We supply chemical lines for wet benches and dosing cabinets, all run in flared PFA tube. Our fitters need a 90-degree union elbow that joins two tubes of one size and can be undone and remade on site.

1. Tube: 12.70 mm outside, 1.57 mm wall. Fitters flare it with tools they already own. The cuff is 13.5 mm inside and 15.9 to 16.6 mm outside, with a 45-degree slope at its root. It covers 11 ±0.5 mm, measured from the tip of whatever it is pushed over. The wall on the slope is about 1.4 mm, at worst 1.27 mm.
2. Liquids: ultrapure water, hydrofluoric, hydrochloric and sulphuric acid, peroxide and ammonia. Wetted surfaces must suit SEMI F57 and leave no dead pocket.
3. Pressure: 10 bar at 24 °C and 6 bar at 90 °C. Stores and transport go down to -10 °C.
4. Flow: 8 litres of water a minute, losing no more than 0.05 bar.
5. Tightening: it must seal at 1.5 N m and survive 2 N m, by gloved hand or ordinary spanner. With the thinnest flare, at least three quarters of a turn must remain for tightening and retightening.
6. Size: made-up lines are laid in covered trays with 30 mm of clear depth. From the corner centre to where the tube leaves the tightened fitting, 52 mm at most.
7. Mass: 50 g at most, since only the tubes carry it.
8. Marking: somewhere to pass a 3.6 mm cable tie for a line tag.
9. Volume and cost: 30,000 elbows a year, at a factory cost of 6 dollars each, tooling apart.

The maker may be any established plastic fittings firm, with turning, milling, injection moulding, welding, a toolroom and a clean assembly room, and suppliers of resin, bar, seals, springs and metal parts.

## Design

**What the line demands**

1. **Design loads.** I rate the elbow at 13.1 bar up to 24 °C, falling to 6.9 bar at 93 °C, and check it at 2.6 N m. Both leave about 30 per cent over the brief when cold. At 13.1 bar the liquid pushes a tube off with 1.31 MPa × π/4 × 13.5² = 188 N.

2. **Clamp load.** At 1.24 N m and a nut factor of 0.2, a 19.05 mm thread gives 1.24 / (0.2 × 0.01905) = 325 N, well over 188 N. The strength case is 2.6 N m on slippery threads. With a nut factor of 0.116 that is 2.6 / (0.116 × 0.01905) = 1180 N.

**Sealing close to the bore**

3. **The tube is the gasket.** An O-ring would add a wetted elastomer and a groove that holds old chemical. Instead, each leg ends in a smooth nose with a 45-degree tip cone, and a nut squeezes the flare's slope onto it. The seal lies close to the bore, and the cuff's grip on the nose is a second one.

4. **Nose.** It is 13.5 mm across near the tip and 13.5 mm long. An 11 mm cuff stops 2.5 mm short of the thread, or 2.0 mm at its longest, so it always seats on the tip. The bore is 9.65 mm at the tip, against 9.56 mm in the tube.

5. **Take-up.** The nut lands on the flare 1.8 mm before it would meet the body. A 1.27 mm wall takes away 0.13 × √2 = 0.18 mm, and both cones at their ±0.15 mm limits take 0.30 mm. That leaves 1.3 mm, or one turn.

**Turning the corner**

6. **Mitre or swept bend.** A bend of 20 mm radius would push each flange out by about 10 mm, so the tube would leave at about 56 mm, over the 52 mm limit. A curved core also cannot be drawn out straight. I let two straight bores meet on a mitre, with a ball-shaped outer turn that leaves no pocket. The bore narrows to 9.0 mm there, so 8 l/min runs at 2.1 m/s. With a loss factor of about 1.2 plus wall friction, the drop is about 0.03 bar.

7. **Round legs or a block.** A solid corner block about 24 mm on each side is easy to grip, but adds about 20 g and breaks the 50 g limit. I use round 15 mm legs. A fitter holds one leg while tightening the other nut, which bends the leg with up to 2.6 N m: 2600 / 286 mm³ = 9 MPa, against about 14 MPa at yield. A 13 mm leg would see 16 MPa.

8. **Flanges.** Each flange is 24 mm across, with its face 14.2 mm from the corner centre. This keeps the mouths of the two nuts 2.2 mm apart even when they are run fully down. The flange also stops an empty nut about 0.4 mm before its collar would touch the nose and mark it.

9. **Web and eye.** A 3.2 mm web ties the flanges across the inside corner. Its 4.8 mm eye takes the cable tie.

**A nut that fits the tray and the glove**

10. **Thread.** The nut must slide over a 16.6 mm cuff. The 11/16-24 thread has a nut minor diameter of 16.3 mm and fails. The 3/4-20 UNEF has 17.7 mm and passes. Its lead angle of 1.3 degrees locks itself. With the nut landed, 5.6 full turns engage. At 1180 N the body's thread sees 1180 / (π × 17.7 × 7.1 × 0.75) = 4.0 MPa of shear, against about 8 MPa at yield when cold.

11. **Grip.** Wings spanning 40 mm would not fit the 30 mm tray. A 25.6 mm barrel with 18 grooves serves the fingers, and a 22 mm hexagon serves the spanner. The hexagon's corners, 25.4 mm across, stay inside the barrel's diameter.

12. **Tube support.** The nut's bore is 13.0 mm at the collar and runs on into a sleeve, so about 7.5 mm of nut steadies the tube against bending.

**Two resins, two moulds**

13. **Body: PFA, injection moulded.** PFA bears every listed liquid and the heat. Milling the body would start from a block of 50 × 50 × 24 mm, about 130 g, and keep about a sixth of it. At 30,000 a year and 6 dollars, moulding wins.
    - The mould parts in the plane of both legs. One slide per leg carries a core pin and a sleeve that forms the whole nose, so no parting line crosses a seal.
    - Bores and noses have about half a degree of draft.
    - The mould is cut in a nickel alloy, because molten PFA is corrosive.
    - The gate, 7 × 3.3 mm, feeds the thick wall at one flange. Its flat stub stands 0.1 mm beyond the rim at its middle and stays inside the nut's diameter.

14. **Nuts: PVDF, injection moulded.** The nut is not wetted, so it need not be PFA. The thinnest section behind the collar is 1.5 mm. If it took the whole load, it would see 1180 / (π × 15.7 × 1.5) = 16 MPa of shear. PFA would yield at 8 MPa; PVDF holds to about 29 MPa. PVDF is also the cheaper resin.
    - The mould parts at the shoulder, and the threaded core unscrews.
    - The grooves are open at the mouth, so ribs on the core plate can hold the nut meanwhile.
    - Six pockets keep the hexagon from becoming a thick lump.

15. **Bought parts.** None beyond resin and packing. The tube is the customer's.

**Making and packing**

1. Mould one body and two nuts.
2. Trim the gates, gauge the threads and inspect the nose tips under magnification.
3. Rinse in ultrapure water and dry in filtered air.
4. Run a nut onto each leg, finger-tight against its flange. The nuts protect the noses in transit.
5. Pressure-test samples of each lot with flared tubes, then double-bag.

**Making the joint on site**

1. Slide the nut onto the tube; it cannot pass over a finished flare.
2. Flare the tube, let it cool and push the cuff over the nose.
3. Tighten the nut cold, and again after the first hot cycle.

**Check against the brief**

1. Tube and flare: met. The tube has 0.3 mm of play in the nut's bore, and the largest cuff clears the chamber's straight wall by at least 0.3 mm a side.
2. Liquids and purity: only PFA is wetted, and the turn has no dead pocket. An open groove about 0.5 mm deep remains at each nose tip, so flushing is to be tested, as is SEMI F57.
3. Pressure and temperature: to be tested. Behind the tip cone the nose wall is 1.9 mm, and its hoop stress at 13.1 bar is 4.0 MPa. The sharp inner edge of the mitre will see more, also when tightening bends a leg; its peak stress is to be worked out before release, and the corner thickened if it nears yield. Storage at -10 °C is to be tested too.
4. Flow: about 0.03 bar by estimate; to be tested.
5. Tightening: the clamp load works out for sealing at 1.5 N m. The same load squeezes the nose wall, about 70 mm² in section: on slippery threads it sees 13 MPa at 2 N m, just under yield, but 17 MPa at 2.6 N m, which is over it. So 2 N m leaves only a thin margin and the check at 2.6 N m fails: the nose needs a thicker wall, from a narrower bore, and the flow worked out again. Sealing and survival are then to be tested, as is the gloved hand, which needs 117 N at the barrel's rim for 1.5 N m. Take-up is met, with one turn at worst.
6. Size: met, at 25.6 mm deep and 46.0 mm from the corner centre with a nominal flare.
7. Mass: met, at about 44 g.
8. Marking: met, with a 4.8 mm eye.
9. Cost: not costed; resin, moulding, cleaning and testing must be priced against the 6 dollars. Moulding, PVDF nuts and the absence of separate seals serve it.

**Trade-offs I accept**

- PFA creeps, so clamp load fades in hot service and the nuts need retightening. How much is left at 90 °C, where 6 bar pushes with 86 N, is still to be worked out.
- A scratched nose means a new body.
- PVDF limits the fitting to 100 °C and dislikes strong bases, so splashed nuts need wiping and inspection. Ammonia on a tightened nut stays open until tested.
- PFA grades shrink by different amounts. The steels must suit the chosen grade, and first shots must be measured.

design.py (build123d, millimetres) builds the pieces and their assembly, and ends with product, the parts list, where each made piece names the folder of its shop programs. Its other words: bodies: what moves as one, the first standing still; joints: a tree, each at 0 in the pose drawn; stops: copies that meet at the end of a range; order: each copy with the way it comes from, and how far; show: about six seconds of the product at work; stands: false if it is held, hung or bolted down; comes_out: pulls right out; part_of: the larger machine; yearly: how many are made in a year; spec: the ratings, loads, sizes and flows of such a product; tolerances: datums, sizes and fits that matter, by piece.

FILE: design.py
from math import ceil, radians, sqrt, tan

from build123d import *


DRAFT, EYE_DRAFT = 0.5, 1  # degrees; none on threads, seats and lands
SLOPE = tan(radians(DRAFT))

# Flare joint for PFA tube of 1/2 x 0.062 in, with a 3/4-20 UNEF thread
TUBE_D, FLARE_WALL = 12.7, 1.4  # flaring thins the wall from 1.57 to this on the slope
CUFF_L, CUFF_GAP = 11, 2.5  # the tube is flared 11 +/-0.5 deep from the nose tip, and ends clear of the thread
THREAD_D, PITCH, THREAD_CHAMFER = 19.05, 1.27, 0.7
TAKE_UP = 1.8  # the nut lands on the tube this far off the flange: 1.4 turns to tighten and retighten

# Body: places are measured from the corner centre
LEG_D = 15
FLANGE_D, FLANGE_AT, FLANGE_T, FLANGE_BACK_ANGLE, FLANGE_EDGE = 24, 12.7, 1.5, 30, 0.3
WEB_T, WEB_HOLLOW = 3.2, 0.9
EYE_D, EYE_AT = 4.8, 9.6
THREAD_L, FLANGE_ROOT_R = 10, 0.4  # 5.6 full turns engage as the nut lands on the tube
NOSE_D, NOSE_L, NOSE_BLEND, NOSE_ROOT_R = 13.5, CUFF_L + CUFF_GAP, 2, 0.5
BORE_D, BORE_LAND, TIP_LAND = 9.65, 1.5, 0.5
GATE_W, GATE_T = 7, 3.3  # two thirds as thick as the wall under the thread, which it packs
GATE_AT, GATE_PROUD = 12.1, 0.1
LEG_L = FLANGE_AT - (FLANGE_D - LEG_D) / 2 * tan(radians(FLANGE_BACK_ANGLE))
SEAT = FLANGE_AT + FLANGE_T
THREAD_END = SEAT + THREAD_L
TIP = THREAD_END + NOSE_L
TIP_R = BORE_D / 2 + TIP_LAND
MITRE = Plane(origin=(0, 0, 0), x_dir=(0, 1, 0), z_dir=(1, 0, 1))  # between the legs along +Z and -X
GATE = Plane(origin=(FLANGE_D / 2 + GATE_PROUD, 0, GATE_AT), x_dir=(0, 1, 0), z_dir=(1, 0, 0))

# Nut: heights are measured from its mouth
NUT_L = 30
BARREL_D, BARREL_L = 25.6, 16.8
SHOULDER_R, SHOULDER_ANGLE = 1.5, 70
GROOVES, GROOVE_W, GROOVE_L = 18, 2.3, 15.6
HEX_AF, HEX_TOP = 22, 26.2
HEX_WALL = 1.1
RIB_T, POCKET_DEPTH, POCKET_R = 1, 3.5, 0.3
FLOOR_R = 0.25  # the collar's load passes under the pockets
SLEEVE_D = 16.6
ENTRY, NUT_THREAD_L = 0.4, THREAD_L + 2
CHAMBER_D, CHAMBER_R = 17.5, 1
COLLAR_BORE, COLLAR_LAND, COLLAR_R = TUBE_D + 0.3, 1.5, 0.5
# The collar is a 45 degree cone that presses the flare's whole slope onto the nose; it meets the bore here
COLLAR_AT = TIP - SEAT - TAKE_UP + FLARE_WALL * sqrt(2) - (COLLAR_BORE / 2 - TIP_R)
SLEEVE_BORE = COLLAR_BORE + 2 * (NUT_L - COLLAR_AT - COLLAR_LAND) * SLOPE

CENTRE = BARREL_D / 2  # height of the corner centre
UNSCREW = 360 * ceil(THREAD_L / PITCH)  # degrees until a nut is off its thread


def make_body():
    cone_start = (NOSE_D / 2, TIP - (NOSE_D / 2 - TIP_R))
    nose_root = (NOSE_D / 2 + NOSE_L * SLOPE, THREAD_END)
    turn_r = BORE_D / 2 - (TIP - BORE_LAND) * SLOPE
    with BuildPart() as body:
        # One leg: flange, thread, flare nose and bore
        with BuildSketch(Plane.XZ) as wall:
            Polygon((LEG_D / 2, 0), (LEG_D / 2, LEG_L),
                    (FLANGE_D / 2, FLANGE_AT), (FLANGE_D / 2, SEAT), (THREAD_D / 2, SEAT),
                    (THREAD_D / 2, THREAD_END - THREAD_CHAMFER), (THREAD_D / 2 - THREAD_CHAMFER, THREAD_END),
                    nose_root, cone_start, (TIP_R, TIP), (BORE_D / 2, TIP), (BORE_D / 2, TIP - BORE_LAND),
                    (turn_r, 0), align=None)
            fillet(wall.vertices().sort_by_distance(cone_start)[0], NOSE_BLEND)
            fillet(wall.vertices().sort_by_distance(nose_root)[0], NOSE_ROOT_R)
            fillet(wall.vertices().sort_by_distance((THREAD_D / 2, SEAT))[0], FLANGE_ROOT_R)
            chamfer(wall.vertices().sort_by_distance((FLANGE_D / 2, SEAT))[0], FLANGE_EDGE)
        revolve(axis=Axis.Z)
        # The second leg meets it on the mitre
        split(bisect_by=MITRE)
        mirror(about=MITRE)
        # Ball heel
        with BuildSketch():
            Circle(LEG_D / 2)
            Circle(turn_r, mode=Mode.SUBTRACT)
            split(bisect_by=Plane.YZ)
        revolve(axis=Axis.Y, revolution_arc=90)
        # Web between the flanges
        with BuildSketch(Plane.XZ):
            with Locations((-FLANGE_AT, FLANGE_AT)):
                side = FLANGE_AT - BORE_D / 2
                Rectangle(side, side, align=(Align.MIN, Align.MAX))
                Circle(WEB_HOLLOW, mode=Mode.SUBTRACT)
        extrude(amount=WEB_T / 2, both=True)
        # Eye, widening to both sides
        with Locations(*[Location((-EYE_AT, 0, EYE_AT), (turn, 0, 0)) for turn in (90, -90)]):
            Cone(EYE_D / 2, EYE_D / 2 + LEG_D / 2 * tan(radians(EYE_DRAFT)), LEG_D / 2,
                 align=(Align.CENTER, Align.CENTER, Align.MIN), mode=Mode.SUBTRACT)
        # Trimmed stub of the gate, behind one flange
        with BuildSketch(GATE):
            SlotOverall(GATE_W, GATE_T)
        extrude(amount=LEG_D / 2 - GATE.origin.X)
    return body.part


def make_nut():
    cone_w = (CHAMBER_D - COLLAR_BORE) / 2 - (COLLAR_AT - NUT_THREAD_L) * SLOPE
    chamber_corner = (COLLAR_BORE / 2 + cone_w, COLLAR_AT - cone_w)
    collar_edge = (COLLAR_BORE / 2, COLLAR_AT)
    with BuildPart() as nut:
        # Barrel with a round shoulder
        with BuildSketch(Plane.XZ):
            with BuildLine():
                shoulder = CenterArc((BARREL_D / 2 - SHOULDER_R, BARREL_L), SHOULDER_R, 0, SHOULDER_ANGLE)
                apex = (shoulder @ 1).Y + (shoulder @ 1).X / tan(radians(SHOULDER_ANGLE))
                Polyline(shoulder @ 1, (0, apex), (0, 0), (BARREL_D / 2 - BARREL_L * SLOPE, 0), shoulder @ 0)
            make_face()
        revolve(axis=Axis.Z)
        # Grip grooves, open at the mouth, their floors flush with the body's flange
        with BuildSketch():
            with PolarLocations(BARREL_D / 2, GROOVES):
                Rectangle(GROOVE_W, GROOVE_W)
            Circle(FLANGE_D / 2, mode=Mode.SUBTRACT)
        extrude(amount=GROOVE_L, taper=DRAFT, mode=Mode.SUBTRACT)
        # Hexagon for a 22 mm spanner
        with BuildSketch(Plane.XY.offset(BARREL_L)):
            RegularPolygon(HEX_AF / 2, 6, major_radius=False)
        extrude(amount=HEX_TOP - BARREL_L, taper=DRAFT)
        # Sleeve that supports the tube
        with BuildSketch(Plane.XY.offset(HEX_TOP)):
            Circle(SLEEVE_D / 2)
        extrude(amount=NUT_L - HEX_TOP, taper=DRAFT)
        # Six pockets, which leave a rib to each corner
        with BuildSketch(Plane.XY.offset(HEX_TOP)) as pockets:
            RegularPolygon(HEX_AF / 2 - HEX_WALL, 6, major_radius=False)
            Circle(SLEEVE_D / 2, mode=Mode.SUBTRACT)
            with PolarLocations(HEX_AF / 2, 6):
                Rectangle(HEX_AF / 2, RIB_T, mode=Mode.SUBTRACT)
            fillet(pockets.vertices(), POCKET_R)
        extrude(amount=-POCKET_DEPTH, taper=DRAFT, mode=Mode.SUBTRACT)
        floor = HEX_TOP - POCKET_DEPTH
        fillet(nut.faces().filter_by(Plane.XY).filter_by_position(Axis.Z, floor - 1, floor + 1).edges(), FLOOR_R)
        # Entry, thread, chamber for the tube's cuff, collar and tube bore
        with BuildSketch(Plane.XZ) as room:
            Polygon((0, 0), (THREAD_D / 2 + ENTRY, 0), (THREAD_D / 2, ENTRY), (THREAD_D / 2, NUT_THREAD_L),
                    (CHAMBER_D / 2, NUT_THREAD_L + THREAD_CHAMFER), chamber_corner, collar_edge,
                    (COLLAR_BORE / 2, COLLAR_AT + COLLAR_LAND), (SLEEVE_BORE / 2, NUT_L), (0, NUT_L), align=None)
            fillet(room.vertices().sort_by_distance(chamber_corner)[0], CHAMBER_R)
            fillet(room.vertices().sort_by_distance(collar_edge)[0], COLLAR_R)
        revolve(axis=Axis.Z, mode=Mode.SUBTRACT)
    return nut.part


THREAD = {"d": THREAD_D, "pitch": PITCH}
BODY_THREADS = [{**THREAD, "male": True, "from": [0, 0, THREAD_END], "to": [0, 0, SEAT + FLANGE_ROOT_R]},
                {**THREAD, "male": True, "from": [-THREAD_END, 0, 0], "to": [-SEAT - FLANGE_ROOT_R, 0, 0]}]
NUT_THREADS = [{**THREAD, "male": False, "from": [0, 0, ENTRY], "to": [0, 0, NUT_THREAD_L]}]

if __name__ == "__main__":
    body, nut = make_body(), make_nut()
    assembly = Compound(children=[
        Location((0, 0, CENTRE)) * body,  # Body-1
        Location((0, 0, CENTRE + SEAT)) * nut,  # Nut-1
        Location((-SEAT, 0, CENTRE), (0, -90, 0)) * nut,  # Nut-2
    ])

BAR_AT_C = [[-18, 13.1], [24, 13.1], [93, 6.9], [100, 6.2]]  # working pressure by temperature, straight between
RATED_BAR = max(bar for _, bar in BAR_AT_C)  # holds up to 24 C only
NUT_TORQUE = 2.6  # newton metres at most, with a tube fitted; the joint seals from 1.24
SEAT_R = (THREAD_D + FLANGE_D) / 4  # the flange's face and the nut's mouth are the datums
SEAL_PLACE = 0.15  # plus or minus, along the axis, on each sealing cone: the thinnest tube keeps a turn of take-up

product = {
    "name": "PFA flare union elbow, 1/2 in tube",
    "yearly": 30000,
    "pieces": {
        # Both resins are unpigmented and milky
        "Body": {"folder": "body", "material": "PFA", "finish": "#b9bac2 plastic", "threads": BODY_THREADS},
        "Nut": {"folder": "nut", "material": "PVDF", "finish": "#dcdeec plastic", "threads": NUT_THREADS},
    },
    "bodies": {"elbow": ["Body-1"], "upright nut": ["Nut-1"], "level nut": ["Nut-2"]},
    "joints": [
        {"name": name, "type": "screw", "on": "elbow", "moves": name, "at": [0, 0, CENTRE], "axis": axis,
         "pitch": PITCH, "range": [0, UNSCREW], "comes_out": True}
        for name, axis in (("upright nut", [0, 0, 1]), ("level nut", [-1, 0, 0]))
    ],
    # The flange only stops an empty nut, short of the nose; in use the flared tube stops it, TAKE_UP earlier
    "stops": [{"joint": "upright nut", "at": 0, "between": ["Nut-1", "Body-1"]},
              {"joint": "level nut", "at": 0, "between": ["Nut-2", "Body-1"]}],
    "order": [{"put": ["Body-1"]},
              {"put": ["Nut-1"], "from": [0, 0, 1], "travel": NUT_L},
              {"put": ["Nut-2"], "from": [-1, 0, 0], "travel": NUT_L}],
    "show": [{"move": {"upright nut": UNSCREW}, "seconds": 2},
             {"move": {"level nut": UNSCREW}, "seconds": 2},
             {"move": {"upright nut": 0, "level nut": 0}, "seconds": 2}],
    "stands": False,
    "part_of": "chemical line of flared PFA tube",
    "tolerances": {
        "Body": {"datums": [[0, SEAT_R, SEAT]],
                 "features": [{"at": [0, NOSE_D / 2, TIP - NOSE_L / 4], "size": "js12", "ra": 0.25},
                              {"at": [0, BORE_D / 2 - (TIP - BORE_LAND - SEAT) * SLOPE, SEAT], "size": "JS12", "ra": 0.25},
                              {"at": [0, TIP_R - TIP_LAND / 2, TIP], "place": SEAL_PLACE, "ra": 0.25}]},
        "Nut": {"datums": [[0, SEAT_R, 0]],
                "features": [{"at": [0, COLLAR_BORE / 2, COLLAR_AT + COLLAR_LAND / 2], "size": "JS12"}]},
    },
    "spec": {
        # Heat-flared fluoropolymer tube, not the SAE or JIC flare of metal tube
        "mates": [["Body-1", "flare 1/2 male", [0, 0, CENTRE + TIP], [0, 0, 1]],
                  ["Body-1", "flare 1/2 male", [-TIP, 0, CENTRE], [-1, 0, 0]],
                  ["Nut-1", "flare 1/2 nut", [0, 0, CENTRE + SEAT + NUT_L], [0, 0, 1]],
                  ["Nut-2", "flare 1/2 nut", [-SEAT - NUT_L, 0, CENTRE], [-1, 0, 0]]],
        "flare": {"cuff_depth": CUFF_L,
                  "nose_cone": {"from_flange": round(TIP - SEAT, 1), "place": SEAL_PLACE, "ra": 0.25},
                  "collar_cone": {"from_mouth": round(COLLAR_AT, 1), "place": SEAL_PLACE, "ra": 0.8}},
        "wetted": ["Body-1"],
        "meets": ["ultrapure water", "HF", "HCl", "H2SO4", "H2O2", "NH4OH"],
        "bar": RATED_BAR,
        "bar_at_c": BAR_AT_C,
        "range_c": [-18, 100],
        "celsius": [-18, 100],
        "grams": 44,
        "flows": [{"of": "water", "bar": RATED_BAR, "in": [1 - TIP, 0, CENTRE], "out": [0, 0, CENTRE + TIP - 1], "bore": 9}],
        "loads": [{"in": "Body-1", "bar": RATED_BAR},
                  {"joint": "upright nut", "newton_metres": NUT_TORQUE},
                  {"joint": "level nut", "newton_metres": NUT_TORQUE}],
    },
}
